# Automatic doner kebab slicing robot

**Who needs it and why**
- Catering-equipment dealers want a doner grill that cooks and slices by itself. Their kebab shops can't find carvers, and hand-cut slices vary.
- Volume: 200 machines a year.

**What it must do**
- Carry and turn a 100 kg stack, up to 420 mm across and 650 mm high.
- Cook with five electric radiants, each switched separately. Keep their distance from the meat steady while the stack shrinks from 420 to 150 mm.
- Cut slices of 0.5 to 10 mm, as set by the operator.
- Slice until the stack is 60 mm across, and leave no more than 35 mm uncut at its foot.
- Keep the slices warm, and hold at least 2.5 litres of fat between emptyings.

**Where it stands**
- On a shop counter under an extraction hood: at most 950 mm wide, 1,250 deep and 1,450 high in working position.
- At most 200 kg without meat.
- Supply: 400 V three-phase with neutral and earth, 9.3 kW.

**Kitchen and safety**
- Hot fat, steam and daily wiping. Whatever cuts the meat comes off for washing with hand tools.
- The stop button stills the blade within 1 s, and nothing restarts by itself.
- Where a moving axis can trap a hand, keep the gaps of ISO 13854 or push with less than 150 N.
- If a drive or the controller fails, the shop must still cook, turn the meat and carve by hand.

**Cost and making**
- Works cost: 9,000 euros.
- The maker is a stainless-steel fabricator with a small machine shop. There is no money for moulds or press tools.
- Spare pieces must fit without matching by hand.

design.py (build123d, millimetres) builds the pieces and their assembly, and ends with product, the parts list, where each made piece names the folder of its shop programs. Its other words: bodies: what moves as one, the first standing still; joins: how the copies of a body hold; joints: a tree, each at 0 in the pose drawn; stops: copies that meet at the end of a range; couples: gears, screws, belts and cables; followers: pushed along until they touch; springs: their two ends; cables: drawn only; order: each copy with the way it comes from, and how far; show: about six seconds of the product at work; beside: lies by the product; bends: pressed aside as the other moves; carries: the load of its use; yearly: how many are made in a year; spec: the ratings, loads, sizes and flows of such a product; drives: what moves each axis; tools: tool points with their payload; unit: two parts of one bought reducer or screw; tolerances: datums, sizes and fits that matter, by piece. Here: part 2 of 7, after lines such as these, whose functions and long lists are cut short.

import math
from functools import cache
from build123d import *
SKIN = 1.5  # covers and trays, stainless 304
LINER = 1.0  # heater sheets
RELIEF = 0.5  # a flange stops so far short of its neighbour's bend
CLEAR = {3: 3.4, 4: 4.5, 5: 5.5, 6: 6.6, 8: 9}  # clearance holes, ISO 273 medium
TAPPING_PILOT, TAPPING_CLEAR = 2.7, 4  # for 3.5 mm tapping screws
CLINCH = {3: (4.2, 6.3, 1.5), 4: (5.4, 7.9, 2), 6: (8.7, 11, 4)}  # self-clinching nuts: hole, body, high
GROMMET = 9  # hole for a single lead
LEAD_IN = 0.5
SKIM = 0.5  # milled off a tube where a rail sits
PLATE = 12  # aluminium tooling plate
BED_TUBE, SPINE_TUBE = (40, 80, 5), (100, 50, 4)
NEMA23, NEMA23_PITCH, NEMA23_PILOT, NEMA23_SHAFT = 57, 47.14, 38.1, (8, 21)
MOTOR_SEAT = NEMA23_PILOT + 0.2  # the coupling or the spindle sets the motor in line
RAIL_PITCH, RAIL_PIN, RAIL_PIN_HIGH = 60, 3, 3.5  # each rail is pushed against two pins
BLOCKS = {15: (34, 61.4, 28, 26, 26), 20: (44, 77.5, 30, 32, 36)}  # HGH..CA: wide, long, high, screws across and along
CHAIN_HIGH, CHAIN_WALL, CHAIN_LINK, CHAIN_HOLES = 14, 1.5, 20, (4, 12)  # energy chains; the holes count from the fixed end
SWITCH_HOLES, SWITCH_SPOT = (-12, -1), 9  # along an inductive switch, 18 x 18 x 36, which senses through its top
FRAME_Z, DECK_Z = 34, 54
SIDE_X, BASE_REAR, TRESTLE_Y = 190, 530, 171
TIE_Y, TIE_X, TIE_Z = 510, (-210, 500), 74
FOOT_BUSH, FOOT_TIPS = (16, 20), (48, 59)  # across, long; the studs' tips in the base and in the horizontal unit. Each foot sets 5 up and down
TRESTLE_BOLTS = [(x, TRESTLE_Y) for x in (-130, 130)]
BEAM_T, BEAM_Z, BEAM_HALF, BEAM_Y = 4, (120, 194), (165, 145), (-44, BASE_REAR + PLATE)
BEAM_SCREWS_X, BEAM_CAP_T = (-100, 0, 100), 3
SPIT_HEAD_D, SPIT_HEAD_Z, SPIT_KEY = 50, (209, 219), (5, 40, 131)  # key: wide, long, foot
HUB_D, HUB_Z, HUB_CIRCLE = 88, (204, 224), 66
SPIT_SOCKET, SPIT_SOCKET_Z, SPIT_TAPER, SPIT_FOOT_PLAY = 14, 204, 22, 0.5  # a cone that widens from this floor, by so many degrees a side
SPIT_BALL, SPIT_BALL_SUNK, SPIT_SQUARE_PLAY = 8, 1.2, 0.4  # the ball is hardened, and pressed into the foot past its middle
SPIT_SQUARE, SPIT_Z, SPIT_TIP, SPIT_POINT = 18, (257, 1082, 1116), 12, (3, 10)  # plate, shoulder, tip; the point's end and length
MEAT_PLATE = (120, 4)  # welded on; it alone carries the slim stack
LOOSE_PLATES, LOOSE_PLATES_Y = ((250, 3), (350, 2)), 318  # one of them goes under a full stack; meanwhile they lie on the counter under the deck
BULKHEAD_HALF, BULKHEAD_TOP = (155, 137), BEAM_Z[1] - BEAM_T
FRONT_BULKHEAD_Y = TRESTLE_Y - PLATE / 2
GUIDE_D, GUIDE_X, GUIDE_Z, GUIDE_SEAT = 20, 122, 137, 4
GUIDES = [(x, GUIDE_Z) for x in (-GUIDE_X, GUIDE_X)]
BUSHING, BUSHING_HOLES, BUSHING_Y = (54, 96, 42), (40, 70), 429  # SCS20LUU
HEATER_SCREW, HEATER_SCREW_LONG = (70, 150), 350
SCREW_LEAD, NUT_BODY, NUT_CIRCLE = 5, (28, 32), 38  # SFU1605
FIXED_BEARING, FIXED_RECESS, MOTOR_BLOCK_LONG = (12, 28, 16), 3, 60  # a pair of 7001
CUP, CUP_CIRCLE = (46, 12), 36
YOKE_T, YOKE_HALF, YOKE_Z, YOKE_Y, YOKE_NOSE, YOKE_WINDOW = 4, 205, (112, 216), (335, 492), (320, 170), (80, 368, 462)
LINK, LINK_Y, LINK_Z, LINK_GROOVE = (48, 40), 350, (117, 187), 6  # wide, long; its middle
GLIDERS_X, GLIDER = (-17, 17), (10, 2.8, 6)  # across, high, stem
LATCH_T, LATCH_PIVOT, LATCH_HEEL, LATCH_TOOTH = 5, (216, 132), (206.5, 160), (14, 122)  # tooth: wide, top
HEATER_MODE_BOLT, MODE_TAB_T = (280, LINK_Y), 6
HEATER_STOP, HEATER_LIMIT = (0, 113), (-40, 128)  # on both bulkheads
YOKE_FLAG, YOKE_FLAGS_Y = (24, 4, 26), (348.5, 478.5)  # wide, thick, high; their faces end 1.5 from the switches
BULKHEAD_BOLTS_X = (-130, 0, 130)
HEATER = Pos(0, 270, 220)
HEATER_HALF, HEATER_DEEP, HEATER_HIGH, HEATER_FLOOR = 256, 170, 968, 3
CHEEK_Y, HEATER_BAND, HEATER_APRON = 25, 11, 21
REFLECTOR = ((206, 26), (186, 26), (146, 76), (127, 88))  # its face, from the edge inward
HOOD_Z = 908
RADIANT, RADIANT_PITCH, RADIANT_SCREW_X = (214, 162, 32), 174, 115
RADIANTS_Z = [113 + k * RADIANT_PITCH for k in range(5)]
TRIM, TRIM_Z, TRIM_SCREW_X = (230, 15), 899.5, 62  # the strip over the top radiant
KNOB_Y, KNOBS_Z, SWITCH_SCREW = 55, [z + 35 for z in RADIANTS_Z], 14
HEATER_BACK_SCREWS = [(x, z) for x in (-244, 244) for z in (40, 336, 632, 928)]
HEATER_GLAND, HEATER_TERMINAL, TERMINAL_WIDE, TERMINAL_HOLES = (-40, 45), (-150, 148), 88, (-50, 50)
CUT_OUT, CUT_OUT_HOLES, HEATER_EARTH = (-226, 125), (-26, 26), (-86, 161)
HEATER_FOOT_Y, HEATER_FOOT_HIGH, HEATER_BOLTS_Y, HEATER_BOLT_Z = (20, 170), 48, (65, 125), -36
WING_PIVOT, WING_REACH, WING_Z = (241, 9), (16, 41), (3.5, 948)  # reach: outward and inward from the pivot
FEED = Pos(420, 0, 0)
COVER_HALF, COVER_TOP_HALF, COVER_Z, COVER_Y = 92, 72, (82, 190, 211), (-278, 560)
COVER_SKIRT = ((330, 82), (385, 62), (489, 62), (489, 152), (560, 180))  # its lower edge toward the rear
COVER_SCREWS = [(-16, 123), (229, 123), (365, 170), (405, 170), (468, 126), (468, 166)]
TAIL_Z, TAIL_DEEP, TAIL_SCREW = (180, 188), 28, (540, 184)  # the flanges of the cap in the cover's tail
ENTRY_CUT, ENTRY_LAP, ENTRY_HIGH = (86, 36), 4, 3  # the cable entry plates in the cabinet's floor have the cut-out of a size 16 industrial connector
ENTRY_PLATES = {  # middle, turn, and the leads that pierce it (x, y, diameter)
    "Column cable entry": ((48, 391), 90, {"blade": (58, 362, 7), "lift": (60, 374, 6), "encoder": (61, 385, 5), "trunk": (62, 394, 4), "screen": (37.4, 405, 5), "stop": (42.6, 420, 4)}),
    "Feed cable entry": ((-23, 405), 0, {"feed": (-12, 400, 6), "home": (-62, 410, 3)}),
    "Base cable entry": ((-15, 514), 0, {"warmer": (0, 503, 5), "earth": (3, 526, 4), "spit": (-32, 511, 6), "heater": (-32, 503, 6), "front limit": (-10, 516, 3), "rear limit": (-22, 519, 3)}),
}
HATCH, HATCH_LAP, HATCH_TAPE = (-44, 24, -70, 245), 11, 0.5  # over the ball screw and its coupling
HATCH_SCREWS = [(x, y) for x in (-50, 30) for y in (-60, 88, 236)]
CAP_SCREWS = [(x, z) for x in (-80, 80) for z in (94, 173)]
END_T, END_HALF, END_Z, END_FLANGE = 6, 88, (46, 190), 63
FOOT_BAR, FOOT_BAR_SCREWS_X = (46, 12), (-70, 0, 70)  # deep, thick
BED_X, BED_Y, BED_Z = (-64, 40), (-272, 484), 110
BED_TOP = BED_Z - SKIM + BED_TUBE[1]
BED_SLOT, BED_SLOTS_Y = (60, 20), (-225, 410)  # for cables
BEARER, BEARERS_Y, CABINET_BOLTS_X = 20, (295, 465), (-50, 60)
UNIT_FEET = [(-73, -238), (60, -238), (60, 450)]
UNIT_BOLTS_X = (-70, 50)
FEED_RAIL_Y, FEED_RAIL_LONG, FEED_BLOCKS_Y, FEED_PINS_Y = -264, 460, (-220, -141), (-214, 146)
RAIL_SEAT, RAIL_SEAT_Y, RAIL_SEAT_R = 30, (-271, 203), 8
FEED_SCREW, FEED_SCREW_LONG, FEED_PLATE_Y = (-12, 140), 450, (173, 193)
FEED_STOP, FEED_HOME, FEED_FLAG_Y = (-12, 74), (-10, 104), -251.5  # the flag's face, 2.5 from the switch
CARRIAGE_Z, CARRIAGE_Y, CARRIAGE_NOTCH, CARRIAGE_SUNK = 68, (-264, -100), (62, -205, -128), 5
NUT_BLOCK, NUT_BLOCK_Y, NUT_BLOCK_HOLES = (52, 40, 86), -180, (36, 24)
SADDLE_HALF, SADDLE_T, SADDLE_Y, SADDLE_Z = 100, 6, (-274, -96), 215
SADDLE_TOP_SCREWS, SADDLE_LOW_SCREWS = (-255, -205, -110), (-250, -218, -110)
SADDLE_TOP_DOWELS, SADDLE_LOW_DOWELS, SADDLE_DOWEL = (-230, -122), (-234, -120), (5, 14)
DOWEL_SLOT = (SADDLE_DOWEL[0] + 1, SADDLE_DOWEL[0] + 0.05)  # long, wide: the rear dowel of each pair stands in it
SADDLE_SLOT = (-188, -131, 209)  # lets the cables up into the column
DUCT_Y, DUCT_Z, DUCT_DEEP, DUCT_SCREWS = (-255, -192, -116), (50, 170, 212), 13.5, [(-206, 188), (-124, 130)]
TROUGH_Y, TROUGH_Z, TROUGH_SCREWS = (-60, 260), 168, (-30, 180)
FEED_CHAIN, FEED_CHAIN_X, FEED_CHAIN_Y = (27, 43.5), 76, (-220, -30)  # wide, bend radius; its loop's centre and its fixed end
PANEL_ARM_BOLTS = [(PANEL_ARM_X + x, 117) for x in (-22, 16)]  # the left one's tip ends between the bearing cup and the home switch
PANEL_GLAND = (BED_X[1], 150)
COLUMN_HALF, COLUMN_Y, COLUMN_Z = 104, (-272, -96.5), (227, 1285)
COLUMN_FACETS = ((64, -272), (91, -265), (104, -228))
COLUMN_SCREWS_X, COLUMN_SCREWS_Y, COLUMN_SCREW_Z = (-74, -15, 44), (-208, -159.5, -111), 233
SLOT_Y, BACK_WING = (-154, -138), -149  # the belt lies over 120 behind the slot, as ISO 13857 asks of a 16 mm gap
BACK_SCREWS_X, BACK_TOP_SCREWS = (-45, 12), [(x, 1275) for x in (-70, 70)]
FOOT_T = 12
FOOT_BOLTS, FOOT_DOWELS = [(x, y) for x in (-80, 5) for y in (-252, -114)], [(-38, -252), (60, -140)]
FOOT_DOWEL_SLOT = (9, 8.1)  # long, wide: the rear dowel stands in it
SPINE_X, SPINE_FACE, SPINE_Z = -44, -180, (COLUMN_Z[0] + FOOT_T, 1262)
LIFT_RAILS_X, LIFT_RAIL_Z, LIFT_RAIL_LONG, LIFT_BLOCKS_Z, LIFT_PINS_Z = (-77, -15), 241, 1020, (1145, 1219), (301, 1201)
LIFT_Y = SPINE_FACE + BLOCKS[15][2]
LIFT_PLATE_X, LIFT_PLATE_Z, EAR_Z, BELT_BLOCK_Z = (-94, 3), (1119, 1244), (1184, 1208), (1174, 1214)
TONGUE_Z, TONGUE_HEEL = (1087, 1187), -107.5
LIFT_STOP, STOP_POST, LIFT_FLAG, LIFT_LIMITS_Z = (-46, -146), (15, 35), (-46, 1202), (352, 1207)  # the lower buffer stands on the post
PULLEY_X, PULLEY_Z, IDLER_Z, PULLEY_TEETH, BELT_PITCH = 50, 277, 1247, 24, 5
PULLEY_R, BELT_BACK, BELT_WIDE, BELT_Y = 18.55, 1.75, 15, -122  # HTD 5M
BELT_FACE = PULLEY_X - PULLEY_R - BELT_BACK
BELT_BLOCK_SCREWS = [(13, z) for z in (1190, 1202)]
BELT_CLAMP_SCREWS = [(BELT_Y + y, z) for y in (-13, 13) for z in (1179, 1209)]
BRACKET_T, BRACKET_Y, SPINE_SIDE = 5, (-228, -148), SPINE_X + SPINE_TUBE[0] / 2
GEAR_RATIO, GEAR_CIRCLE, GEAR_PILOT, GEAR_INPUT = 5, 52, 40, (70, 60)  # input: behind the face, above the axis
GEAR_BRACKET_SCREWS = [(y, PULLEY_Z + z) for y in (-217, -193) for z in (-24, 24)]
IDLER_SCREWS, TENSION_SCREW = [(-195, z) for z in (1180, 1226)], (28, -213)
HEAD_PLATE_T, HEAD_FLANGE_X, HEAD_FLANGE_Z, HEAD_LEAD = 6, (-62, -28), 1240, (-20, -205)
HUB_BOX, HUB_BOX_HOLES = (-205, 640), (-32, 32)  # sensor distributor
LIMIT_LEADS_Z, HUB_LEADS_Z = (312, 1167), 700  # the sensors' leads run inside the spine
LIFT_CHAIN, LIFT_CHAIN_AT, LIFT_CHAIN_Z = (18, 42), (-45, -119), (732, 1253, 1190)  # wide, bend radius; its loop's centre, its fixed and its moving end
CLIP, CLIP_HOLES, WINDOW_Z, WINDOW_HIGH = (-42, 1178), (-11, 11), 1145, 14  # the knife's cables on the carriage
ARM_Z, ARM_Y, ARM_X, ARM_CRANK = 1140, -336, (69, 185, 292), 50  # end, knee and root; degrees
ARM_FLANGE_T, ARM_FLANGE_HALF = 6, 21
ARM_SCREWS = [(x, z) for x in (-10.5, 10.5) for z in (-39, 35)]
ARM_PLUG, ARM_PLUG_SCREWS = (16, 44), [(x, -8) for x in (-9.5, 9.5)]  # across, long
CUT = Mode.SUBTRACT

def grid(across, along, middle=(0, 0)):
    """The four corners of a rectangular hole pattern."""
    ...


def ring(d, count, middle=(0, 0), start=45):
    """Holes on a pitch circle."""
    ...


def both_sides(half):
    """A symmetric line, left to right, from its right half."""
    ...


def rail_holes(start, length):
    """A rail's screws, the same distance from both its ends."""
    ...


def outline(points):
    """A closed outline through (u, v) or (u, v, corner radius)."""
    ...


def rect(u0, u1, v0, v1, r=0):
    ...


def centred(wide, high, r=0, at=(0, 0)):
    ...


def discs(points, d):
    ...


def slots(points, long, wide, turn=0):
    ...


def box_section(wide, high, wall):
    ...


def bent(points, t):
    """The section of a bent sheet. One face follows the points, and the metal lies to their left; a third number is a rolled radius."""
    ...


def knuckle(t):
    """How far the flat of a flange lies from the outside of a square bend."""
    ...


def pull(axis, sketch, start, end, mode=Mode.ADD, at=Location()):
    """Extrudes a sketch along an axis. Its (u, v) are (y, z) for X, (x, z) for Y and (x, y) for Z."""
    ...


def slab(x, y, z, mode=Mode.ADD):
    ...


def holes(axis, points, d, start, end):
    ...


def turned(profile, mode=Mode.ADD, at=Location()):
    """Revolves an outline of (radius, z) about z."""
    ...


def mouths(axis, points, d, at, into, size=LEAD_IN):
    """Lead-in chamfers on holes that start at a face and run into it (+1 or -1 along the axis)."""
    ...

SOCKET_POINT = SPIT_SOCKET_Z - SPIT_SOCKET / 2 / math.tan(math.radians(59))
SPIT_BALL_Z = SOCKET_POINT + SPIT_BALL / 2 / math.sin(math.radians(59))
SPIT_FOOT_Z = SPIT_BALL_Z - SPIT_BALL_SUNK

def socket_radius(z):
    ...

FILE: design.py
def make_hub_plate():
    """Lies on the shaft's head, and turns the spit by its square."""
    thick = HUB_Z[1] - SPIT_HEAD_Z[1]
    with BuildPart() as part:
        pull("Z", discs([(0, 0)], HUB_D), 0, thick)
        pull("Z", centred(SPIT_SQUARE + SPIT_SQUARE_PLAY, SPIT_SQUARE + SPIT_SQUARE_PLAY), 0, thick, CUT)
        holes("Z", ring(HUB_CIRCLE, 4), CLEAR[4], 0, thick)
    return part.part


def make_spit():
    """Square, with a round tip. Its foot, z = 0, is a cone that finds the socket at a slant and leads the square's corners into the hub plate; only its ball bears in the socket."""
    _, shoulder, tip = (z - SPIT_FOOT_Z for z in SPIT_Z)
    cone = [(socket_radius(z) - SPIT_FOOT_PLAY, z - SPIT_FOOT_Z) for z in (SPIT_SOCKET_Z + 1, HUB_Z[1])]
    ball, high, point = SPIT_BALL / 2, SPIT_TIP / 2 - 0.05, SPIT_BALL_SUNK + SPIT_BALL_Z - SOCKET_POINT
    with BuildPart() as part:
        pull("Z", centred(SPIT_SQUARE, SPIT_SQUARE), 0, shoulder)
        turned([(ball + 1, 0), (cone[1][0], 0), *cone[::-1]], CUT)
        turned([(0, 0), (ball, 0), (ball, point - ball / math.tan(math.radians(59))), (0, point)], CUT)
        turned([(0, shoulder), (high, shoulder), (high, tip - SPIT_POINT[1]), (SPIT_POINT[0] / 2, tip), (0, tip)])
    return part.part


def make_meat_plate():
    with BuildPart() as part:
        Cylinder(MEAT_PLATE[0] / 2, MEAT_PLATE[1], align=(Align.CENTER, Align.CENTER, Align.MIN))
        pull("Z", centred(SPIT_SQUARE + 0.2, SPIT_SQUARE + 0.2), 0, MEAT_PLATE[1], CUT)
    return part.part


def loose_plate(d, thick):
    """Drops over the spit onto the welded plate before the meat is stacked, and stays there until the stack is used up."""
    pull("Z", discs([(0, 0)], d), 0, thick)
    pull("Z", centred(SPIT_SQUARE + SPIT_SQUARE_PLAY, SPIT_SQUARE + SPIT_SQUARE_PLAY), 0, thick, CUT)


def make_middle_meat_plate():
    with BuildPart() as part:
        loose_plate(*LOOSE_PLATES[0])
    return part.part


def make_wide_meat_plate():
    with BuildPart() as part:
        loose_plate(*LOOSE_PLATES[1])
    return part.part


# ================================================================ heater slide and the two screw drives
def bulkhead(foot):
    """The plate that both bulkheads start from, y from 0 to its thickness."""
    low, top = BULKHEAD_HALF
    pull("Y", outline(both_sides([(top, BULKHEAD_TOP, 3), (low, BEAM_Z[0], 20), (low, foot, 2)])), 0, PLATE)
    holes("Y", GUIDES, CLEAR[8], 0, PLATE)


def switch_holes(middle, s):
    """The screws of an inductive switch whose sensing end points to +x (s = 1) or -x (s = -1)."""
    return [(middle[0] + s * u, middle[1]) for u in SWITCH_HOLES]


def fixed_seat(axis_at, face, into, thick):
    """Recess for the fixed bearing, way for the screw and threads for the motor, in a plate across y."""
    holes("Y", [axis_at], FIXED_BEARING[1], face, face + into * FIXED_RECESS)
    mouths("Y", [axis_at], FIXED_BEARING[1], face, into)
    holes("Y", [axis_at], 22, face, face + into * thick)
    holes("Y", grid(NEMA23_PITCH, NEMA23_PITCH, axis_at), 5, face, face + into * thick)


def make_front_bulkhead():
    foot = DECK_Z + SKIN
    with BuildPart() as part:
        bulkhead(foot)
        holes("Y", GUIDES, GUIDE_D, PLATE - GUIDE_SEAT, PLATE)
        mouths("Y", GUIDES, GUIDE_D, PLATE, -1)
        fixed_seat(HEATER_SCREW, 0, 1, PLATE)
        pull("Y", rect(-105, 105, 68, 100, 12), 0, PLATE, CUT)  # for the motors' cables
        holes("Y", [HEATER_STOP], 5, 0, PLATE)
        holes("Y", switch_holes(HEATER_LIMIT, -1), 3, 0, PLATE)
        holes("Z", [(x, PLATE / 2) for x, _ in TRESTLE_BOLTS], 6, foot, foot + 19)
        holes("Z", [(x, PLATE / 2) for x in BEAM_SCREWS_X], 5, BULKHEAD_TOP - 13, BULKHEAD_TOP)
    return part.part


def make_rear_bulkhead():
    with BuildPart() as part:
        bulkhead(DECK_Z + 2)
        holes("Y", GUIDES, GUIDE_D, 0, GUIDE_SEAT)
        mouths("Y", GUIDES, GUIDE_D, 0, 1)
        holes("Y", ring(CUP_CIRCLE, 3, HEATER_SCREW, 90), 4, 0, PLATE)
        holes("Y", [HEATER_STOP], 5, 0, PLATE)
        holes("Y", switch_holes(HEATER_LIMIT, 1), 3, 0, PLATE)
        holes("Y", [(x, TIE_Z) for x in BULKHEAD_BOLTS_X], CLEAR[6], 0, PLATE)
        holes("Z", [(x, PLATE / 2 - 1) for x in BEAM_SCREWS_X], 5, BULKHEAD_TOP - 13, BULKHEAD_TOP)
    return part.part


GUIDE_Y = (FRONT_BULKHEAD_Y + PLATE - GUIDE_SEAT, BASE_REAR + GUIDE_SEAT)


def make_guide_shaft():
    long, r, c = GUIDE_Y[1] - GUIDE_Y[0], GUIDE_D / 2, 1
    with BuildPart() as part:
        turned([(0, 0), (r - c, 0), (r, c), (r, long - c), (r - c, long), (0, long)])
        holes("Z", [(0, 0)], 8, 0, 19)
        holes("Z", [(0, 0)], 8, long - 19, long)
    return part.part


def make_motor_block():
    """Holds the fixed bearing against its plate, and the motor in line with the screw."""
    seat_deep = FIXED_BEARING[2] - FIXED_RECESS
    with BuildPart() as part:
        pull("Z", centred(NEMA23 + 1, NEMA23 + 1, 3), 0, MOTOR_BLOCK_LONG)
        holes("Z", [(0, 0)], 24, 0, MOTOR_BLOCK_LONG)
        holes("Z", [(0, 0)], FIXED_BEARING[1], 0, seat_deep)
        holes("Z", [(0, 0)], MOTOR_SEAT, 22, MOTOR_BLOCK_LONG)
        mouths("Z", [(0, 0)], FIXED_BEARING[1], 0, 1)
        mouths("Z", [(0, 0)], MOTOR_SEAT, MOTOR_BLOCK_LONG, -1)
        holes("Z", grid(NEMA23_PITCH, NEMA23_PITCH), CLEAR[5], 0, MOTOR_BLOCK_LONG)
        holes("Y", [(0, 30), (0, 47)], 12, 10, NEMA23)  # a key reaches the coupling's screws
    return part.part


def make_bearing_cup():
    """Takes the floating bearing, 6000, at a ball screw's far end; its shoulder stands 1.5 clear."""
    r, long, c = CUP[0] / 2, CUP[1], LEAD_IN
    with BuildPart() as part:
        turned([(10, 0), (r - c, 0), (r, c), (r, long - c), (r - c, long), (13 + c, long), (13, long - c), (13, 1.5), (10, 1.5)])
        holes("Z", ring(CUP_CIRCLE, 3, start=90), CLEAR[4], 0, long)
    return part.part


BUSHING_SCREWS = [p for x, _ in GUIDES for p in grid(*BUSHING_HOLES, (x, BUSHING_Y))]
HEATER_BOLTS = [(HEATER.position.Y + y, HEATER.position.Z + HEATER_BOLT_Z) for y in HEATER_BOLTS_Y]


def make_heater_yoke():
    """Reaches out under the beam's edges and up to the heater's feet; the latch's tooth stands through its slot."""
    half, front, rear = YOKE_WINDOW
    with BuildPart() as part:
        pull("Y", bent(both_sides([(YOKE_HALF, YOKE_Z[0]), (YOKE_HALF, YOKE_Z[1])]), YOKE_T), *YOKE_Y)
        for s in (-1, 1):
            pull("X", outline([(YOKE_NOSE[0], YOKE_NOSE[1], 5), (YOKE_Y[0], YOKE_NOSE[1]), (YOKE_Y[0], YOKE_Z[1]), (YOKE_NOSE[0], YOKE_Z[1], 5)]), s * YOKE_HALF, s * (YOKE_HALF - YOKE_T))
        holes("X", HEATER_BOLTS, CLEAR[8], -YOKE_HALF, YOKE_HALF)
        holes("Z", BUSHING_SCREWS, CLEAR[6], YOKE_Z[0], YOKE_Z[0] + YOKE_T)
        pull("Z", centred(LATCH_TOOTH[0] + 4, LATCH_T + 0.6, 0, (HEATER_SCREW[0], LINK_Y)), YOKE_Z[0], YOKE_Z[0] + YOKE_T, CUT)
        pull("Z", rect(-half, half, front, rear, 15), YOKE_Z[0], YOKE_Z[0] + YOKE_T, CUT)
    return part.part


def make_yoke_flag():
    """Stands on the yoke and trips a limit switch."""
    wide, thick, high = YOKE_FLAG
    with BuildPart() as part:
        pull("Y", outline(both_sides([(wide / 2, high, 3), (wide / 2, 0)])), -thick / 2, thick / 2)
    return part.part


GLIDERS = [(HEATER_SCREW[0] + x, LINK_Y) for x in GLIDERS_X]
HEEL_REACH = math.dist(LATCH_HEEL, LATCH_PIVOT)
LATCH_FALL = math.degrees(math.asin((LATCH_PIVOT[0] - YOKE_HALF) / HEEL_REACH) - math.asin((LATCH_PIVOT[0] - LATCH_HEEL[0]) / HEEL_REACH))  # until its heel meets the yoke
LUG_Y = (LINK_Y + LATCH_T / 2 + 0.5, LINK_Y + LATCH_T / 2 + 6.5)


def make_heater_link():
    """Holds the ball nut, and pushes the yoke by the groove straight under the screw. The yoke passes beneath it, and gliders under the beam keep it upright."""
    (wide, long), (low, top), x = LINK, LINK_Z, HEATER_SCREW[0]
    front, rear = LINK_Y - long / 2, LINK_Y + long / 2
    with BuildPart() as part:
        pull("Y", rect(x - wide / 2, x + wide / 2, low, top, 2), front, rear)
        holes("Y", [HEATER_SCREW], NUT_BODY[0] + 0.05, front, rear)
        mouths("Y", [HEATER_SCREW], NUT_BODY[0] + 0.05, rear, -1)
        holes("Y", ring(NUT_CIRCLE, 4, HEATER_SCREW), 5, rear - 15, rear)
        holes("Z", GLIDERS, GLIDER[2], top - 8, top)
        pull("X", centred(LINK_GROOVE, 2 * LINK_GROOVE, 0, (LINK_Y, low)), x - wide, x + wide, CUT)
    return part.part


def make_heater_latch():
    """The mode bolt holds its tooth up in the link's groove. With the bolt backed off three turns the tooth falls out, and the heater slides both ways by hand."""
    (pivot, level), (heel, top), (wide, tip), x, end = LATCH_PIVOT, LATCH_HEEL, LATCH_TOOTH, HEATER_SCREW[0], HEATER_MODE_BOLT[0] + 8
    back, belly = YOKE_Z[0] - 2, YOKE_Z[0] - 14
    with BuildPart() as part:
        pull("Y", outline([(x - wide / 2, belly, 5), (pivot + 10, belly, 20), (pivot + 10, level + 12, 10), (end, top - 10, 3), (end, top, 3), (heel, top), (heel + 1, level),
                           (heel + 1, back, 6), (x + wide / 2, back, 1), (x + wide / 2, tip, 2), (x - wide / 2, tip, 2)]), -LATCH_T / 2, LATCH_T / 2)
        holes("Y", [LATCH_PIVOT], 8.2, -LATCH_T / 2, LATCH_T / 2)
    return part.part


def make_latch_lug():
    x, z = LATCH_PIVOT
    with BuildPart() as part:
        pull("Y", outline([(YOKE_HALF, z - 10), (x + 10, z - 10, 8), (x + 10, z + 10, 8), (YOKE_HALF, z + 10)]), *LUG_Y)
        holes("Y", [LATCH_PIVOT], 6, *LUG_Y)
    return part.part


# ================================================================ heater
HEATER_WALL_Z = (HEATER_FLOOR, HEATER_HIGH - SKIN)
WING_PIVOTS = [(s * WING_PIVOT[0], WING_PIVOT[1]) for s in (-1, 1)]
RADIANT_SCREWS = [(x, z) for z in RADIANTS_Z for x in (-RADIANT_SCREW_X, RADIANT_SCREW_X)]
TRIM_SCREWS = [(s * TRIM_SCREW_X, TRIM_Z) for s in (-1, 1)]
SWITCH_SCREWS = [(KNOB_Y, z + v) for z in KNOBS_Z for v in (-SWITCH_SCREW, SWITCH_SCREW)]
TERMINAL_SCREWS = [(HEATER_TERMINAL[0] + x, HEATER_TERMINAL[1]) for x in TERMINAL_HOLES] + [(CUT_OUT[0], CUT_OUT[1] + y) for y in CUT_OUT_HOLES]


def make_heater_floor():
    with BuildPart() as part:
        half = [(REFLECTOR[2][0] - 6, REFLECTOR[2][1] - 12, 10), (REFLECTOR[1][0] + 6, 0, 5), (HEATER_HALF, 0, 3), (HEATER_HALF, HEATER_DEEP - LINER, 2)]
        pull("Z", outline(both_sides(half)), 0, HEATER_FLOOR)
        holes("Z", WING_PIVOTS, 5, 0, HEATER_FLOOR)
        holes("Z", TERMINAL_SCREWS, 3, 0, HEATER_FLOOR)
        holes("Z", [CUT_OUT], 8, 0, HEATER_FLOOR)  # the cut-out is reset from below
        pull("Z", slots([(x, y) for x in range(-60, 200, 60) for y in range(104, 160, 16)], 44, 8), 0, HEATER_FLOOR, CUT)  # cooling air comes in
    return part.part


def heater_side(s):
    """The wall on the left (-1) or right (1), with its cheek and its flange for the back."""
    section = [(REFLECTOR[1][0] + 2, CHEEK_Y), (HEATER_HALF, CHEEK_Y), (HEATER_HALF, HEATER_DEEP - LINER), (HEATER_HALF - 22, HEATER_DEEP - LINER)]
    pull("Z", bent([(s * x, y) for x, y in section[::s]], LINER), *HEATER_WALL_Z)
    holes("Y", [p for p in HEATER_BACK_SCREWS if p[0] * s > 0], TAPPING_PILOT, HEATER_DEEP - 2 * LINER, HEATER_DEEP)


def make_heater_left_side():
    with BuildPart() as part:
        heater_side(-1)
        holes("X", [(KNOB_Y, z) for z in KNOBS_Z], 10, -HEATER_HALF, LINER - HEATER_HALF)
        holes("X", SWITCH_SCREWS, CLEAR[4], -HEATER_HALF, LINER - HEATER_HALF)
    return part.part


def make_heater_right_side():
    with BuildPart() as part:
        heater_side(1)
    return part.part


def make_reflector():
    back = REFLECTOR[-1][1]
    with BuildPart() as part:
        pull("Z", bent(both_sides(REFLECTOR[::-1]), LINER), *HEATER_WALL_Z)
        for z in RADIANTS_Z:
            pull("Y", centred(RADIANT[0] + 2, RADIANT[1] + 2, 3, (0, z)), back, back + LINER, CUT)
        holes("Y", RADIANT_SCREWS, CLEAR[4], back, back + LINER)
        holes("Y", TRIM_SCREWS, TAPPING_PILOT, back, back + LINER)
    return part.part


def make_radiant_trim():
    """Lies just under the seam between reflector and hood; its back is y = 0."""
    with BuildPart() as part:
        pull("Y", centred(*TRIM, 2, (0, TRIM_Z)), -SKIN, 0)
        holes("Y", TRIM_SCREWS, TAPPING_CLEAR, -SKIN, 0)
    return part.part


HOOD_RUN = (REFLECTOR[-1][1] - CHEEK_Y, HEATER_HIGH - HEATER_BAND - HOOD_Z)
HOOD_SLOPE = math.degrees(math.atan2(HOOD_RUN[1], HOOD_RUN[0]))


def make_heater_hood():
    """The sloping reflector over the top radiant; y runs down its underside from the front edge."""
    stretch, shift = 1 / math.cos(math.radians(HOOD_SLOPE)), LINER * math.tan(math.radians(HOOD_SLOPE))
    half = [(x - 0.3, (y - CHEEK_Y) * stretch - shift) for x, y in REFLECTOR[1:]]
    with BuildPart() as part:
        pull("Z", outline(both_sides([(REFLECTOR[1][0] - 0.3, 0), *half])), 0, LINER)
    return part.part


def make_heater_roof():
    """Its top is z = 0; two ears carry the wings' upper pins."""
    front, ear = CHEEK_Y - SKIN, WING_PIVOT[0] - 10
    with BuildPart() as part:
        pull("X", bent([(HEATER_DEEP, 0), (front, 0), (front, -HEATER_BAND)], SKIN), 2 - ear, ear - 2)
        slab((-HEATER_HALF, HEATER_HALF), (front + knuckle(SKIN) + 1, HEATER_DEEP), (-SKIN, 0))
        for s in (-1, 1):
            pull("Z", outline([(s * ear, 0, 4), (s * HEATER_HALF, 0, 4), (s * HEATER_HALF, 40), (s * ear, 40)]), -SKIN, 0)
        holes("Z", WING_PIVOTS, CLEAR[5], -SKIN, 0)
    return part.part


def make_heater_back():
    """Its apron reaches down to the beam, between the feet."""
    apron, edge, low = YOKE_HALF - YOKE_T - 2, HEATER_HALF - 2, HEATER_FLOOR + 0.5
    with BuildPart() as part:
        pull("Y", outline(both_sides([(apron, -HEATER_APRON, 3), (apron, low, 2), (edge, low, 2), (edge, HEATER_WALL_Z[1] - 0.5, 2)])), 0, LINER)
        holes("Y", HEATER_BACK_SCREWS, 4, 0, LINER)
        holes("Y", [HEATER_GLAND], 20.2, 0, LINER)
        pull("Y", slots([(x, z) for x in range(-180, 181, 90) for z in (880, 900, 920)], 70, 6), 0, LINER, CUT)
    return part.part


def make_heater_foot():
    """A channel under each side of the heater; x = 0 lies on the yoke."""
    half, reach = (HEATER_FOOT_Y[1] - HEATER_FOOT_Y[0]) / 2, HEATER_HALF - YOKE_HALF
    with BuildPart() as part:
        pull("Z", bent([(reach, half), (0, half), (0, -half), (reach, -half)], 4), -HEATER_FOOT_HIGH, 0)
        holes("X", [(y - HEATER_FOOT_Y[0] - half, HEATER_BOLT_Z) for y in HEATER_BOLTS_Y], CLEAR[8], 0, 4)
    return part.part


def make_mode_tab():
    """Stands out under the heater's right side; the mode bolt is screwed through its origin, on its top."""
    with BuildPart() as part:
        pull("Z", rect(-52, 16, -16, 16, 4), -MODE_TAB_T, 0)
        holes("Z", [(0, 0)], 6, -MODE_TAB_T, 0)
    return part.part


def make_heat_wing():
    """Turns about z; x points toward the heater's middle. It is the same either way up, so it serves both sides."""
    face, half, (tail, nose) = -WING_PIVOT[1], (WING_Z[1] - WING_Z[0]) / 2, WING_REACH
    with BuildPart() as part:
        pull("Z", bent([(-tail, face), (nose, face), (nose, CHEEK_Y + face)], SKIN), 4 - half, half - 4)
        pull("X", bent([(0, half), (face, half), (face, -half), (0, -half)], SKIN), -8, 8)
        for z in (-half, half - SKIN):
            pull("Z", outline([(-8, 0), (8, 0), (8, 8, 6), (-8, 8, 6)]), z, z + SKIN)
        holes("Z", [(0, 0)], 5.2, -half, half)
    return part.part


# ================================================================ horizontal unit
COVER_SECTION = [(COVER_HALF, COVER_Z[1]), (COVER_TOP_HALF, COVER_Z[2]), (-COVER_TOP_HALF, COVER_Z[2]), (-COVER_HALF, COVER_Z[1])]
BED_SIDE = BED_X[1] + BED_TUBE[0] / 2
CABINET_BOLTS = [(x, y) for x in CABINET_BOLTS_X for y in BEARERS_Y]
FEED_PLATE_MIDDLE = sum(FEED_PLATE_Y) / 2
FEED_PINS = [((20 + RAIL_PIN) / 2, y) for y in FEED_PINS_Y]  # from a rail's middle
FOOT_BAR_SCREWS = [(x, END_Z[0] + FOOT_BAR[1] / 2) for x in FOOT_BAR_SCREWS_X]
FEED_CHAIN_SCREWS = [(FEED_CHAIN_X, FEED_CHAIN_Y[1] - u) for u in CHAIN_HOLES]
FEED_BRACKET_SCREWS = [(FEED_CHAIN_X + x, FEED_CHAIN_Y[0] + 7.5) for x in (-6, 6)]


def bed_tube(slots_y):
    """The milled seat in its underside, where the rail hangs, is z = 0."""
    wide, high, wall = BED_TUBE
    top = high - SKIM
    pull("Y", Pos(0, high / 2 - SKIM) * box_section(*BED_TUBE), *BED_Y)
    pull("Z", rect(-RAIL_SEAT / 2, RAIL_SEAT / 2, *RAIL_SEAT_Y, RAIL_SEAT_R), -SKIM, 0, CUT)
    holes("Z", [(0, y) for y in rail_holes(FEED_RAIL_Y, FEED_RAIL_LONG)], 5, 0, wall)
    holes("Z", FEED_PINS, RAIL_PIN, 0, wall)
    holes("Z", [(0, y) for y in (FEED_PLATE_MIDDLE, *BEARERS_Y)], 6, top - wall, top)
    pull("Z", slots([(0, y) for y in slots_y], *BED_SLOT, 90), top - wall, top, CUT)


def make_left_bed_tube():
    with BuildPart() as part:
        bed_tube(BED_SLOTS_Y)
    return part.part


def make_right_bed_tube():
    wide, _, wall = BED_TUBE
    with BuildPart() as part:
        bed_tube(BED_SLOTS_Y[1:])
        holes("X", [(y, z - BED_Z) for y, z in COVER_SCREWS + [(y, TROUGH_Z - 16) for y in TROUGH_SCREWS]], 4, wide / 2 - wall, wide / 2)
    return part.part

def make_front_end_plate():
    """Flat, so that cutter, tap and driver reach the rails' seats; its inner face is y = 0."""
    with BuildPart() as part:
        pull("Y", rect(-END_HALF, END_HALF, END_Z[0] - 2, END_Z[1], 2), -END_T, 0)
        holes("Y", FOOT_BAR_SCREWS, CLEAR[6], -END_T, 0)
        holes("Y", ring(CUP_CIRCLE, 3, FEED_SCREW, 90) + CAP_SCREWS, 4, -END_T, 0)
        holes("Y", [FEED_STOP], 5, -END_T, 0)
        holes("Y", switch_holes(FEED_HOME, 1), 3, -END_T, 0)
        holes("Y", PANEL_ARM_BOLTS, 6, -END_T, 0)
        holes("Y", [PANEL_GLAND], 16, -END_T, 0)
        holes("Y", [(BED_X[0], PANEL_GLAND[1])], 8, -END_T, 0)  # vents the tube
    return part.part


def make_foot_bar():
    """Takes the two front feet."""
    (deep, thick), low = FOOT_BAR, END_Z[0]
    with BuildPart() as part:
        slab((-END_HALF, END_HALF), (0, deep), (low, low + thick))
        holes("Z", [(x, y - BED_Y[0]) for x, y in UNIT_FEET[:2]], 10, low, low + thick)
        holes("Y", FOOT_BAR_SCREWS, 6, 0, 18)
    return part.part


def make_rear_end_plate():
    """An upright with a flange for the rear foot; its inner face is y = 0."""
    with BuildPart() as part:
        pull("X", bent([(END_T - END_FLANGE, END_Z[0]), (END_T, END_Z[0]), (END_T, END_Z[1])], END_T), -END_HALF, END_HALF)
        holes("Z", [(x, y - BED_Y[1]) for x, y in UNIT_FEET[2:]], FOOT_BUSH[0] + 0.2, END_Z[0], END_Z[0] + END_T)
        holes("Y", [(x, TIE_Z) for x in UNIT_BOLTS_X], CLEAR[8], 0, END_T)
    return part.part


def make_cabinet_bearer():
    """Lies across the bed and carries cover and cabinet."""
    with BuildPart() as part:
        pull("X", centred(BEARER, BEARER, at=(0, BEARER / 2)), 1 - COVER_TOP_HALF, COVER_TOP_HALF - 1)
        holes("Z", [(x, 0) for x in BED_X], CLEAR[6], 0, BEARER)
        mouths("Z", [(x, 0) for x in BED_X], CLEAR[6], BEARER, -1, 3.5)
        holes("Z", [(x, 0) for x in CABINET_BOLTS_X], 6, 0, BEARER)
    return part.part


def make_feed_bearing_plate():
    """Hangs between the bed tubes and takes the screw's thrust."""
    thick, left, right = FEED_PLATE_Y[1] - FEED_PLATE_Y[0], BED_X[0] + BED_TUBE[0] / 2 + 0.2, BED_X[1] - BED_TUBE[0] / 2 - 0.2
    ends, top = (BED_X[0] - 10, BED_X[1] + 10), BED_TOP + 12
    with BuildPart() as part:
        pull("Y", outline([(left, 63, 3), (right, 63, 3), (right, BED_TOP, 5.5), (ends[1], BED_TOP), (ends[1], top, 2), (ends[0], top, 2), (ends[0], BED_TOP), (left, BED_TOP, 5.5)]), 0, thick)
        fixed_seat(FEED_SCREW, thick, -1, thick)
        holes("Y", [FEED_STOP], 5, 0, thick)
        holes("Z", [(x, thick / 2) for x in BED_X], CLEAR[6], BED_TOP, top)
    return part.part


FEED_BLOCK_SCREWS = [p for x in BED_X for y in FEED_BLOCKS_Y for p in grid(*BLOCKS[20][3:], (x, y))]
NUT_BLOCK_SCREWS = grid(*NUT_BLOCK_HOLES, (FEED_SCREW[0], NUT_BLOCK_Y))
FEED_FLAG = (FEED_HOME[0] + SWITCH_SPOT, FEED_HOME[1])


def edge_holes(screws_y, dowels_y):
    """Threads and dowel holes for the saddle's sides."""
    for s in (-1, 1):
        holes("X", [(y, PLATE / 2) for y in screws_y], 5, s * SADDLE_HALF, s * (SADDLE_HALF - 15))
        holes("X", [(y, PLATE / 2) for y in dowels_y], SADDLE_DOWEL[0], s * SADDLE_HALF, s * (SADDLE_HALF - 10))


def make_feed_carriage():
    """The saddle's floor, hung on four blocks."""
    (front, rear), (x, y0, y1) = CARRIAGE_Y, CARRIAGE_NOTCH
    with BuildPart() as part:
        pull("Z", outline([(-SADDLE_HALF, front), (SADDLE_HALF, front), (SADDLE_HALF, y0), (x, y0, 8), (x, y1, 8), (SADDLE_HALF, y1), (SADDLE_HALF, rear), (-SADDLE_HALF, rear)]), 0, PLATE)
        holes("Z", FEED_BLOCK_SCREWS + NUT_BLOCK_SCREWS, CLEAR[5], 0, PLATE)
        holes("Z", FEED_BLOCK_SCREWS, 10, 0, CARRIAGE_SUNK)
        holes("Z", FEED_BRACKET_SCREWS, 3, 0, PLATE)
        edge_holes(SADDLE_LOW_SCREWS, SADDLE_LOW_DOWELS)
    return part.part


def make_nut_block():
    wide, long, high = NUT_BLOCK
    axis = (0, FEED_SCREW[1] - CARRIAGE_Z - PLATE)
    with BuildPart() as part:
        pull("Y", rect(-wide / 2, wide / 2, 0, high, 2), -long / 2, long / 2)
        holes("Y", [axis], NUT_BODY[0] + 0.05, -long / 2, long / 2)
        mouths("Y", [axis], NUT_BODY[0] + 0.05, long / 2, -1)
        holes("Y", ring(NUT_CIRCLE, 4, axis), 5, long / 2 - 15, long / 2)
        holes("Z", grid(*NUT_BLOCK_HOLES), 5, 0, 13)
        holes("Y", [(FEED_FLAG[0] - FEED_SCREW[0], FEED_FLAG[1] - CARRIAGE_Z - PLATE)], 8, -long / 2, long / 2)
    return part.part


SADDLE_SCREWS = [(y, SADDLE_Z + PLATE / 2) for y in SADDLE_TOP_SCREWS] + [(y, CARRIAGE_Z + PLATE / 2) for y in SADDLE_LOW_SCREWS]
SADDLE_DOWELS = [(y, SADDLE_Z + PLATE / 2) for y in SADDLE_TOP_DOWELS] + [(y, CARRIAGE_Z + PLATE / 2) for y in SADDLE_LOW_DOWELS]
FRONT_DOWELS, REAR_DOWELS = SADDLE_DOWELS[::2], SADDLE_DOWELS[1::2]


def saddle_side(slotted):
    """At each joint the front dowel locates in a reamed hole; the rear one bears on the flanks of a slot that points at the front one."""
    pull("X", outline([(SADDLE_Y[0], CARRIAGE_Z, 8), (SADDLE_Y[1], CARRIAGE_Z, 3), (SADDLE_Y[1], COLUMN_Z[0]), (SADDLE_Y[0], COLUMN_Z[0])]), 0, SADDLE_T)
    holes("X", SADDLE_SCREWS, CLEAR[5], 0, SADDLE_T)
    holes("X", FRONT_DOWELS, SADDLE_DOWEL[0], 0, SADDLE_T)
    if slotted:
        pull("X", slots(REAR_DOWELS, *DOWEL_SLOT), 0, SADDLE_T, CUT)


def make_saddle_left_side(slotted=True):
    with BuildPart() as part:
        saddle_side(slotted)
    return part.part


def make_saddle_right_side(slotted=True):
    with BuildPart() as part:
        saddle_side(slotted)
        pull("X", rect(*SADDLE_SLOT[:2], 0, SADDLE_SLOT[2], 8), 0, SADDLE_T, CUT)
        holes("X", DUCT_SCREWS, 4, 0, SADDLE_T)
    return part.part


def make_saddle_top():
    with BuildPart() as part:
        slab((-SADDLE_HALF, SADDLE_HALF), SADDLE_Y, (0, PLATE))
        pull("Z", rect(SADDLE_HALF - 20, SADDLE_HALF + 20, *SADDLE_SLOT[:2], 8), 0, PLATE, CUT)
        holes("Z", FOOT_BOLTS, 6, 0, PLATE)
        holes("Z", FOOT_DOWELS, 8, 0, PLATE)
        mouths("Z", FOOT_DOWELS, 8, PLATE, -1)
        edge_holes(SADDLE_TOP_SCREWS, SADDLE_TOP_DOWELS)
    return part.part


def make_cable_duct():
    """Covers the cables on the saddle's right side; x = 0 lies on the saddle."""
    (nose, front, rear), (low, step, top), inset = DUCT_Y, DUCT_Z, knuckle(SKIN) + RELIEF
    with BuildPart() as part:
        pull("Z", bent([(0, nose), (DUCT_DEEP, nose), (DUCT_DEEP, rear), (0, rear)], SKIN), step, top - inset)
        pull("Z", bent([(0, front), (DUCT_DEEP, front), (DUCT_DEEP, rear), (0, rear)], SKIN), low, step - 2)
        pull("Z", bent([(DUCT_DEEP, front + inset + 1), (DUCT_DEEP, rear), (0, rear)], SKIN), step - 2, step)
        pull("Y", bent([(DUCT_DEEP, top - 10), (DUCT_DEEP, top), (0, top)], SKIN), nose + inset, rear - inset)
        holes("X", DUCT_SCREWS, CLEAR[4], DUCT_DEEP - SKIN, DUCT_DEEP)
    return part.part


def make_cable_trough():
    """Carries the column's cables and the fixed end of their chain."""
    with BuildPart() as part:
        pull("Y", bent([(29, 0), (0, 0), (0, -24)], SKIN), *TROUGH_Y)
        holes("X", [(y, -16) for y in TROUGH_SCREWS], CLEAR[4], 0, SKIN)
        holes("Z", [(x - BED_SIDE, y) for x, y in FEED_CHAIN_SCREWS], CLINCH[3][0], -SKIN, 0)
    return part.part


def entry_opening(name, more=0):
    """The cut-out for a cable entry plate, or an outline so much larger."""
    middle, turn, _ = ENTRY_PLATES[name]
    return Pos(*middle) * Rot(0, 0, turn) * centred(ENTRY_CUT[0] + 2 * more, ENTRY_CUT[1] + 2 * more, 3 + more)


def make_feed_cover():
    low = COVER_SKIRT[1][1]
    with BuildPart() as part:
        pull("Y", bent([(COVER_HALF, low), *COVER_SECTION, (-COVER_HALF, low)], SKIN), *COVER_Y)
        pull("X", outline([(COVER_Y[0], COVER_Z[0]), *COVER_SKIRT, (COVER_Y[1], 0), (COVER_Y[0], 0)]), -COVER_HALF, COVER_HALF, CUT)
        holes("X", COVER_SCREWS, CLEAR[4], COVER_HALF - SKIN, COVER_HALF)
        holes("X", [TAIL_SCREW], TAPPING_CLEAR, -COVER_HALF, COVER_HALF)
        holes("Z", CABINET_BOLTS, CLEAR[6], COVER_Z[2] - SKIN, COVER_Z[2])
        pull("Z", rect(*HATCH, 6), COVER_Z[2] - SKIN, COVER_Z[2], CUT)
        for name in ENTRY_PLATES:
            pull("Z", entry_opening(name), COVER_Z[2] - SKIN, COVER_Z[2], CUT)
        holes("Z", HATCH_SCREWS, CLINCH[3][0], COVER_Z[2] - SKIN, COVER_Z[2])
    return part.part


def hatch_plate(thick):
    left, right, front, rear = HATCH
    pull("Z", rect(left - HATCH_LAP, right + HATCH_LAP, front - HATCH_LAP, rear + HATCH_LAP, 6), 0, thick)
    holes("Z", HATCH_SCREWS, CLEAR[3], 0, thick)


def make_feed_hatch():
    """Under it the ball nut is greased and the coupling tightened."""
    with BuildPart() as part:
        hatch_plate(LINER)
    return part.part


def make_feed_cap():
    with BuildPart() as part:
        pull("Y", outline([(x, z, 3) for x, z in COVER_SECTION] + both_sides([(COVER_HALF - 32, 62, 2), (COVER_HALF - 32, COVER_Z[0], 2), (COVER_HALF, COVER_Z[0], 2)])), -2, 0)
        holes("Y", CAP_SCREWS, CLEAR[4], -2, 0)
        holes("Y", PANEL_ARM_BOLTS, CLEAR[6], -2, 0)
        holes("Y", [PANEL_GLAND], 16.5, -2, 0)
    return part.part


def make_feed_tail_cap():
    """Closes the cover's tail under the cabinet."""
    half, inset = COVER_HALF - SKIN, knuckle(SKIN) + RELIEF
    with BuildPart() as part:
        pull("Z", bent([(half, -TAIL_DEEP), (half, 0), (-half, 0), (-half, -TAIL_DEEP)], SKIN), *TAIL_Z)
        pull("Y", outline(both_sides([(half - inset, TAIL_Z[0]), (half - inset, COVER_Z[1]), (COVER_TOP_HALF - 2, COVER_Z[2] - 2)])), -SKIN, 0)
        holes("X", [(TAIL_SCREW[0] - COVER_Y[1], TAIL_SCREW[1])], TAPPING_PILOT, -half, half)
    return part.part


# ================================================================ column and lift
COLUMN_SECTION = [(-COLUMN_HALF, SLOT_Y[0]), (-COLUMN_HALF, COLUMN_Y[0]), *COLUMN_FACETS, (COLUMN_HALF, COLUMN_Y[1])]
SPINE_Y = SPINE_FACE + SKIM - SPINE_TUBE[1] / 2
LIFT_RAIL_SCREWS = [(x, z) for x in LIFT_RAILS_X for z in rail_holes(LIFT_RAIL_Z, LIFT_RAIL_LONG)]
LIFT_BLOCK_SCREWS = [p for x in LIFT_RAILS_X for z in LIFT_BLOCKS_Z for p in grid(*BLOCKS[15][3:], (x, z))]
LIFT_LIMIT_SCREWS = [(LIFT_FLAG[0], z + u) for z in LIFT_LIMITS_Z for u in SWITCH_HOLES]
HUB_BOX_SCREWS = [(HUB_BOX[0], HUB_BOX[1] + v) for v in HUB_BOX_HOLES]
BACK_SCREWS = [(x, COLUMN_SCREW_Z) for x in BACK_SCREWS_X] + [(BACK_SCREWS_X[0], HEAD_FLANGE_Z)]
LIFT_PINS = [(x + s * (15 + RAIL_PIN) / 2, z) for x, s in zip(LIFT_RAILS_X, (1, -1)) for z in LIFT_PINS_Z]
CHAIN_LEGS = (LIFT_CHAIN_AT[0] - LIFT_CHAIN[1], LIFT_CHAIN_AT[0] + LIFT_CHAIN[1])  # moving, fixed
LIFT_CHAIN_SCREWS = [(LIFT_CHAIN_AT[1], LIFT_CHAIN_Z[1] - u) for u in CHAIN_HOLES]
LIFT_BRACKET_SCREWS = [(CHAIN_LEGS[0], LIFT_CHAIN_Z[2] - u) for u in CHAIN_HOLES]
CLIP_SCREWS = [(CLIP[0] + u, CLIP[1]) for u in CLIP_HOLES]
ARM_ROOT = (ARM_X[2] - FEED.position.X, ARM_Z)
TONGUE_SCREWS = [(ARM_ROOT[0] + x, ARM_Z + z) for x, z in ARM_SCREWS]
PLUG_SCREWS = [(ARM_ROOT[0] + x, ARM_Z + z) for x, z in ARM_PLUG_SCREWS]


def foot_dowel_slot():
    (x0, y0), (x1, y1) = FOOT_DOWELS
    return slots(FOOT_DOWELS[1:], *FOOT_DOWEL_SLOT, math.degrees(math.atan2(y1 - y0, x1 - x0)))


def make_column_foot(slotted=True):
    """Welded to the spine."""
    x, front, rear = COLUMN_HALF - SKIN, COLUMN_Y[0] + SKIN, COLUMN_Y[1]
    with BuildPart() as part:
        pull("Z", outline([(0.5 - x, front, 3), (COLUMN_FACETS[0][0] - 2, front), (COLUMN_FACETS[1][0] - 2, COLUMN_FACETS[1][1] + 2), (x, COLUMN_FACETS[2][1] + 2),
                           (x, rear, 2), (0.5 - x, rear, 2)]), 0, FOOT_T)
        for y0, y1 in ((SADDLE_SLOT[0], COLUMN_SCREWS_Y[1] - 8), (COLUMN_SCREWS_Y[1] + 8, SADDLE_SLOT[1])):
            pull("Z", rect(x - 20, x + 20, y0, y1, 6), 0, FOOT_T, CUT)  # cables come up here
        pull("Z", centred(70, 24, 10, (SPINE_X, SPINE_Y)), 0, FOOT_T, CUT)
        pull("Z", rect(22, 70, -245, -165, 10), 0, FOOT_T, CUT)
        holes("Z", FOOT_BOLTS, CLEAR[6], 0, FOOT_T)
        holes("Z", FOOT_DOWELS[:1], 8.05, 0, FOOT_T)
        if slotted:
            pull("Z", foot_dowel_slot(), 0, FOOT_T, CUT)
        holes("Z", [LIFT_STOP], 5, 0, FOOT_T)
        holes("Y", [(u, FOOT_T / 2) for u in COLUMN_SCREWS_X], 5, front, front + 12)
        holes("Y", [(u, FOOT_T / 2) for u in BACK_SCREWS_X], 5, rear - 12, rear)
        holes("X", [(u, FOOT_T / 2) for u in COLUMN_SCREWS_Y], 5, x - 12, x)
    return part.part


def make_spine():
    """Its rear face is milled flat for both rails."""
    wall = SPINE_TUBE[2]
    with BuildPart() as part:
        pull("Z", Pos(SPINE_X, SPINE_Y) * box_section(*SPINE_TUBE), *SPINE_Z)
        split(bisect_by=Plane.XZ.offset(-SPINE_FACE), keep=Keep.TOP)
        holes("Y", LIFT_RAIL_SCREWS, 4, SPINE_FACE - wall, SPINE_FACE)
        holes("Y", LIFT_LIMIT_SCREWS, 3, SPINE_FACE - wall, SPINE_FACE)
        holes("Y", LIFT_PINS, RAIL_PIN, SPINE_FACE - wall, SPINE_FACE)
        holes("X", GEAR_BRACKET_SCREWS + IDLER_SCREWS, 5, SPINE_SIDE - wall, SPINE_SIDE)
        holes("X", HUB_BOX_SCREWS, 4, SPINE_SIDE - wall, SPINE_SIDE)
        holes("Y", [(LIFT_FLAG[0], z) for z in LIMIT_LEADS_Z], GROMMET, SPINE_FACE - wall, SPINE_FACE)
        holes("X", [(HUB_BOX[0], HUB_LEADS_Z)], GROMMET, SPINE_SIDE - wall, SPINE_SIDE)
    return part.part


def make_spine_head():
    """Closes the spine's top, which is z = 0."""
    front, left, right = SPINE_Y - SPINE_TUBE[1] / 2 - 6, SPINE_X - SPINE_TUBE[0] / 2 - 6, TENSION_SCREW[0] + 12
    t, hanger, y = HEAD_PLATE_T, CHAIN_LEGS[1] - CHAIN_HIGH / 2, LIFT_CHAIN_AT[1]
    with BuildPart() as part:
        pull("X", bent([(COLUMN_Y[1], HEAD_FLANGE_Z - SPINE_Z[1] - 11), (COLUMN_Y[1], t), (front, t)], t), *HEAD_FLANGE_X)
        pull("Y", bent([(hanger, -25.5), (hanger, t), (HEAD_FLANGE_X[0], t)], t), y - 12, y + 6)
        slab((left, right), (front, SPINE_FACE + 2), (0, t))
        holes("Z", [LIFT_STOP], 5, 0, t)
        holes("Z", [TENSION_SCREW], CLEAR[5], 0, t)
        holes("Z", [HEAD_LEAD], GROMMET, 0, t)
        holes("X", [(y, z - SPINE_Z[1]) for y, z in LIFT_CHAIN_SCREWS], 3, hanger - t, hanger)
        holes("Y", [(x, z - SPINE_Z[1]) for x, z in BACK_SCREWS[2:]], 5, COLUMN_Y[1] - t, COLUMN_Y[1])
    return part.part


def make_lift_carriage():
    """Its tongue passes out through the column's slot, and hangs down beside the column; the knife's cables lie in its window."""
    (left, right), (low, top), tip = LIFT_PLATE_X, LIFT_PLATE_Z, ARM_ROOT[0] - ARM_FLANGE_HALF
    with BuildPart() as part:
        pull("Y", outline([(right, low, 3), (right, EAR_Z[0], 6.5), (BELT_FACE, EAR_Z[0]), (BELT_FACE, EAR_Z[1]), (right, EAR_Z[1], 6.5), (right, top, 3), (left, top, 3),
                           (left, TONGUE_Z[1], 6.5), (tip, TONGUE_Z[1], 3), (tip, TONGUE_Z[0], 3), (TONGUE_HEEL, TONGUE_Z[0], 3), (TONGUE_HEEL, low, 6.5)]), 0, PLATE)
        pull("Y", rect(tip + 7, -60, WINDOW_Z - WINDOW_HIGH / 2, WINDOW_Z + WINDOW_HIGH / 2, 6), 0, PLATE, CUT)
        holes("Y", LIFT_BLOCK_SCREWS, CLEAR[4], 0, PLATE)
        holes("Y", TONGUE_SCREWS, 6, 0, PLATE)
        holes("Y", [LIFT_FLAG], 8, 0, PLATE)
        holes("Y", BELT_BLOCK_SCREWS, 5, 0, PLATE)
        holes("Y", CLIP_SCREWS + LIFT_BRACKET_SCREWS + PLUG_SCREWS, 3, 0, PLATE)
    return part.part


def make_belt_block():
    """Stands on the carriage's back."""
    y = (LIFT_Y + PLATE, BELT_Y + 18)
    with BuildPart() as part:
        slab((SPINE_SIDE, BELT_FACE), y, BELT_BLOCK_Z)
        holes("Y", BELT_BLOCK_SCREWS, CLEAR[5], *y)
        holes("X", BELT_CLAMP_SCREWS, 4, SPINE_SIDE, BELT_FACE)
    return part.part


def make_gearbox_bracket():
    """z = 0 is the pulley's axis."""
    front, rear = BRACKET_Y
    with BuildPart() as part:
        pull("Z", bent([(PULLEY_X + 32, rear), (SPINE_SIDE, rear), (SPINE_SIDE, front)], BRACKET_T), -32, 32)
        holes("Y", [(PULLEY_X, 0)], GEAR_PILOT + 0.2, rear - BRACKET_T, rear)
        holes("Y", ring(GEAR_CIRCLE, 4, (PULLEY_X, 0)), CLEAR[5], rear - BRACKET_T, rear)
        holes("X", [(y, z - PULLEY_Z) for y, z in GEAR_BRACKET_SCREWS], CLEAR[5], SPINE_SIDE, SPINE_SIDE + BRACKET_T)
    return part.part


def make_idler_bracket():
    """Slides on the spine."""
    (front, rear), top, low, inset = BRACKET_Y, SPINE_Z[1] - IDLER_Z - 6, -80, knuckle(BRACKET_T) + RELIEF
    tab = 2 * TENSION_SCREW[1] - front
    with BuildPart() as part:
        pull("X", rect(front, rear - inset, low, top - inset), SPINE_SIDE, SPINE_SIDE + BRACKET_T)
        pull("X", rect(tab + BRACKET_T, rear - inset, low, top), SPINE_SIDE, SPINE_SIDE + BRACKET_T)
        pull("Z", bent([(PULLEY_X + 16, rear), (SPINE_SIDE, rear), (SPINE_SIDE, rear - 27)], BRACKET_T), -24, 14)
        pull("Y", bent([(TENSION_SCREW[0] + 12, top), (SPINE_SIDE, top), (SPINE_SIDE, top - 20)], BRACKET_T), front, tab)
        holes("Y", [(PULLEY_X, 0)], 10.2, rear - BRACKET_T, rear)
        holes("Z", [TENSION_SCREW], 5, top - BRACKET_T, top)
        pull("X", slots([(y, z - IDLER_Z) for y, z in IDLER_SCREWS], 12, CLEAR[5], 90), SPINE_SIDE, SPINE_SIDE + BRACKET_T, CUT)
    return part.part


PULLEY_HALF = 11
IDLER_STANDOFF, IDLER_STUB = BELT_Y - PULLEY_HALF - BRACKET_Y[1], 16


def make_idler_axle():
    """Its collar stands on the bracket, at z = 0."""
    end, c = IDLER_STANDOFF + 2 * PULLEY_HALF - 0.2, LEAD_IN
    with BuildPart() as part:
        turned([(0, -IDLER_STUB), (4, -IDLER_STUB), (5, 1 - IDLER_STUB), (5, -3), (3.9, -3), (3.9, 0), (10, 0), (10, IDLER_STANDOFF - 3), (7.5, IDLER_STANDOFF - 0.5),
                (7.5, IDLER_STANDOFF), (4.99, IDLER_STANDOFF), (4.99, end - c), (4.99 - c, end), (0, end)])
        holes("Z", [(0, 0)], 5, end - 12, end)
    return part.part
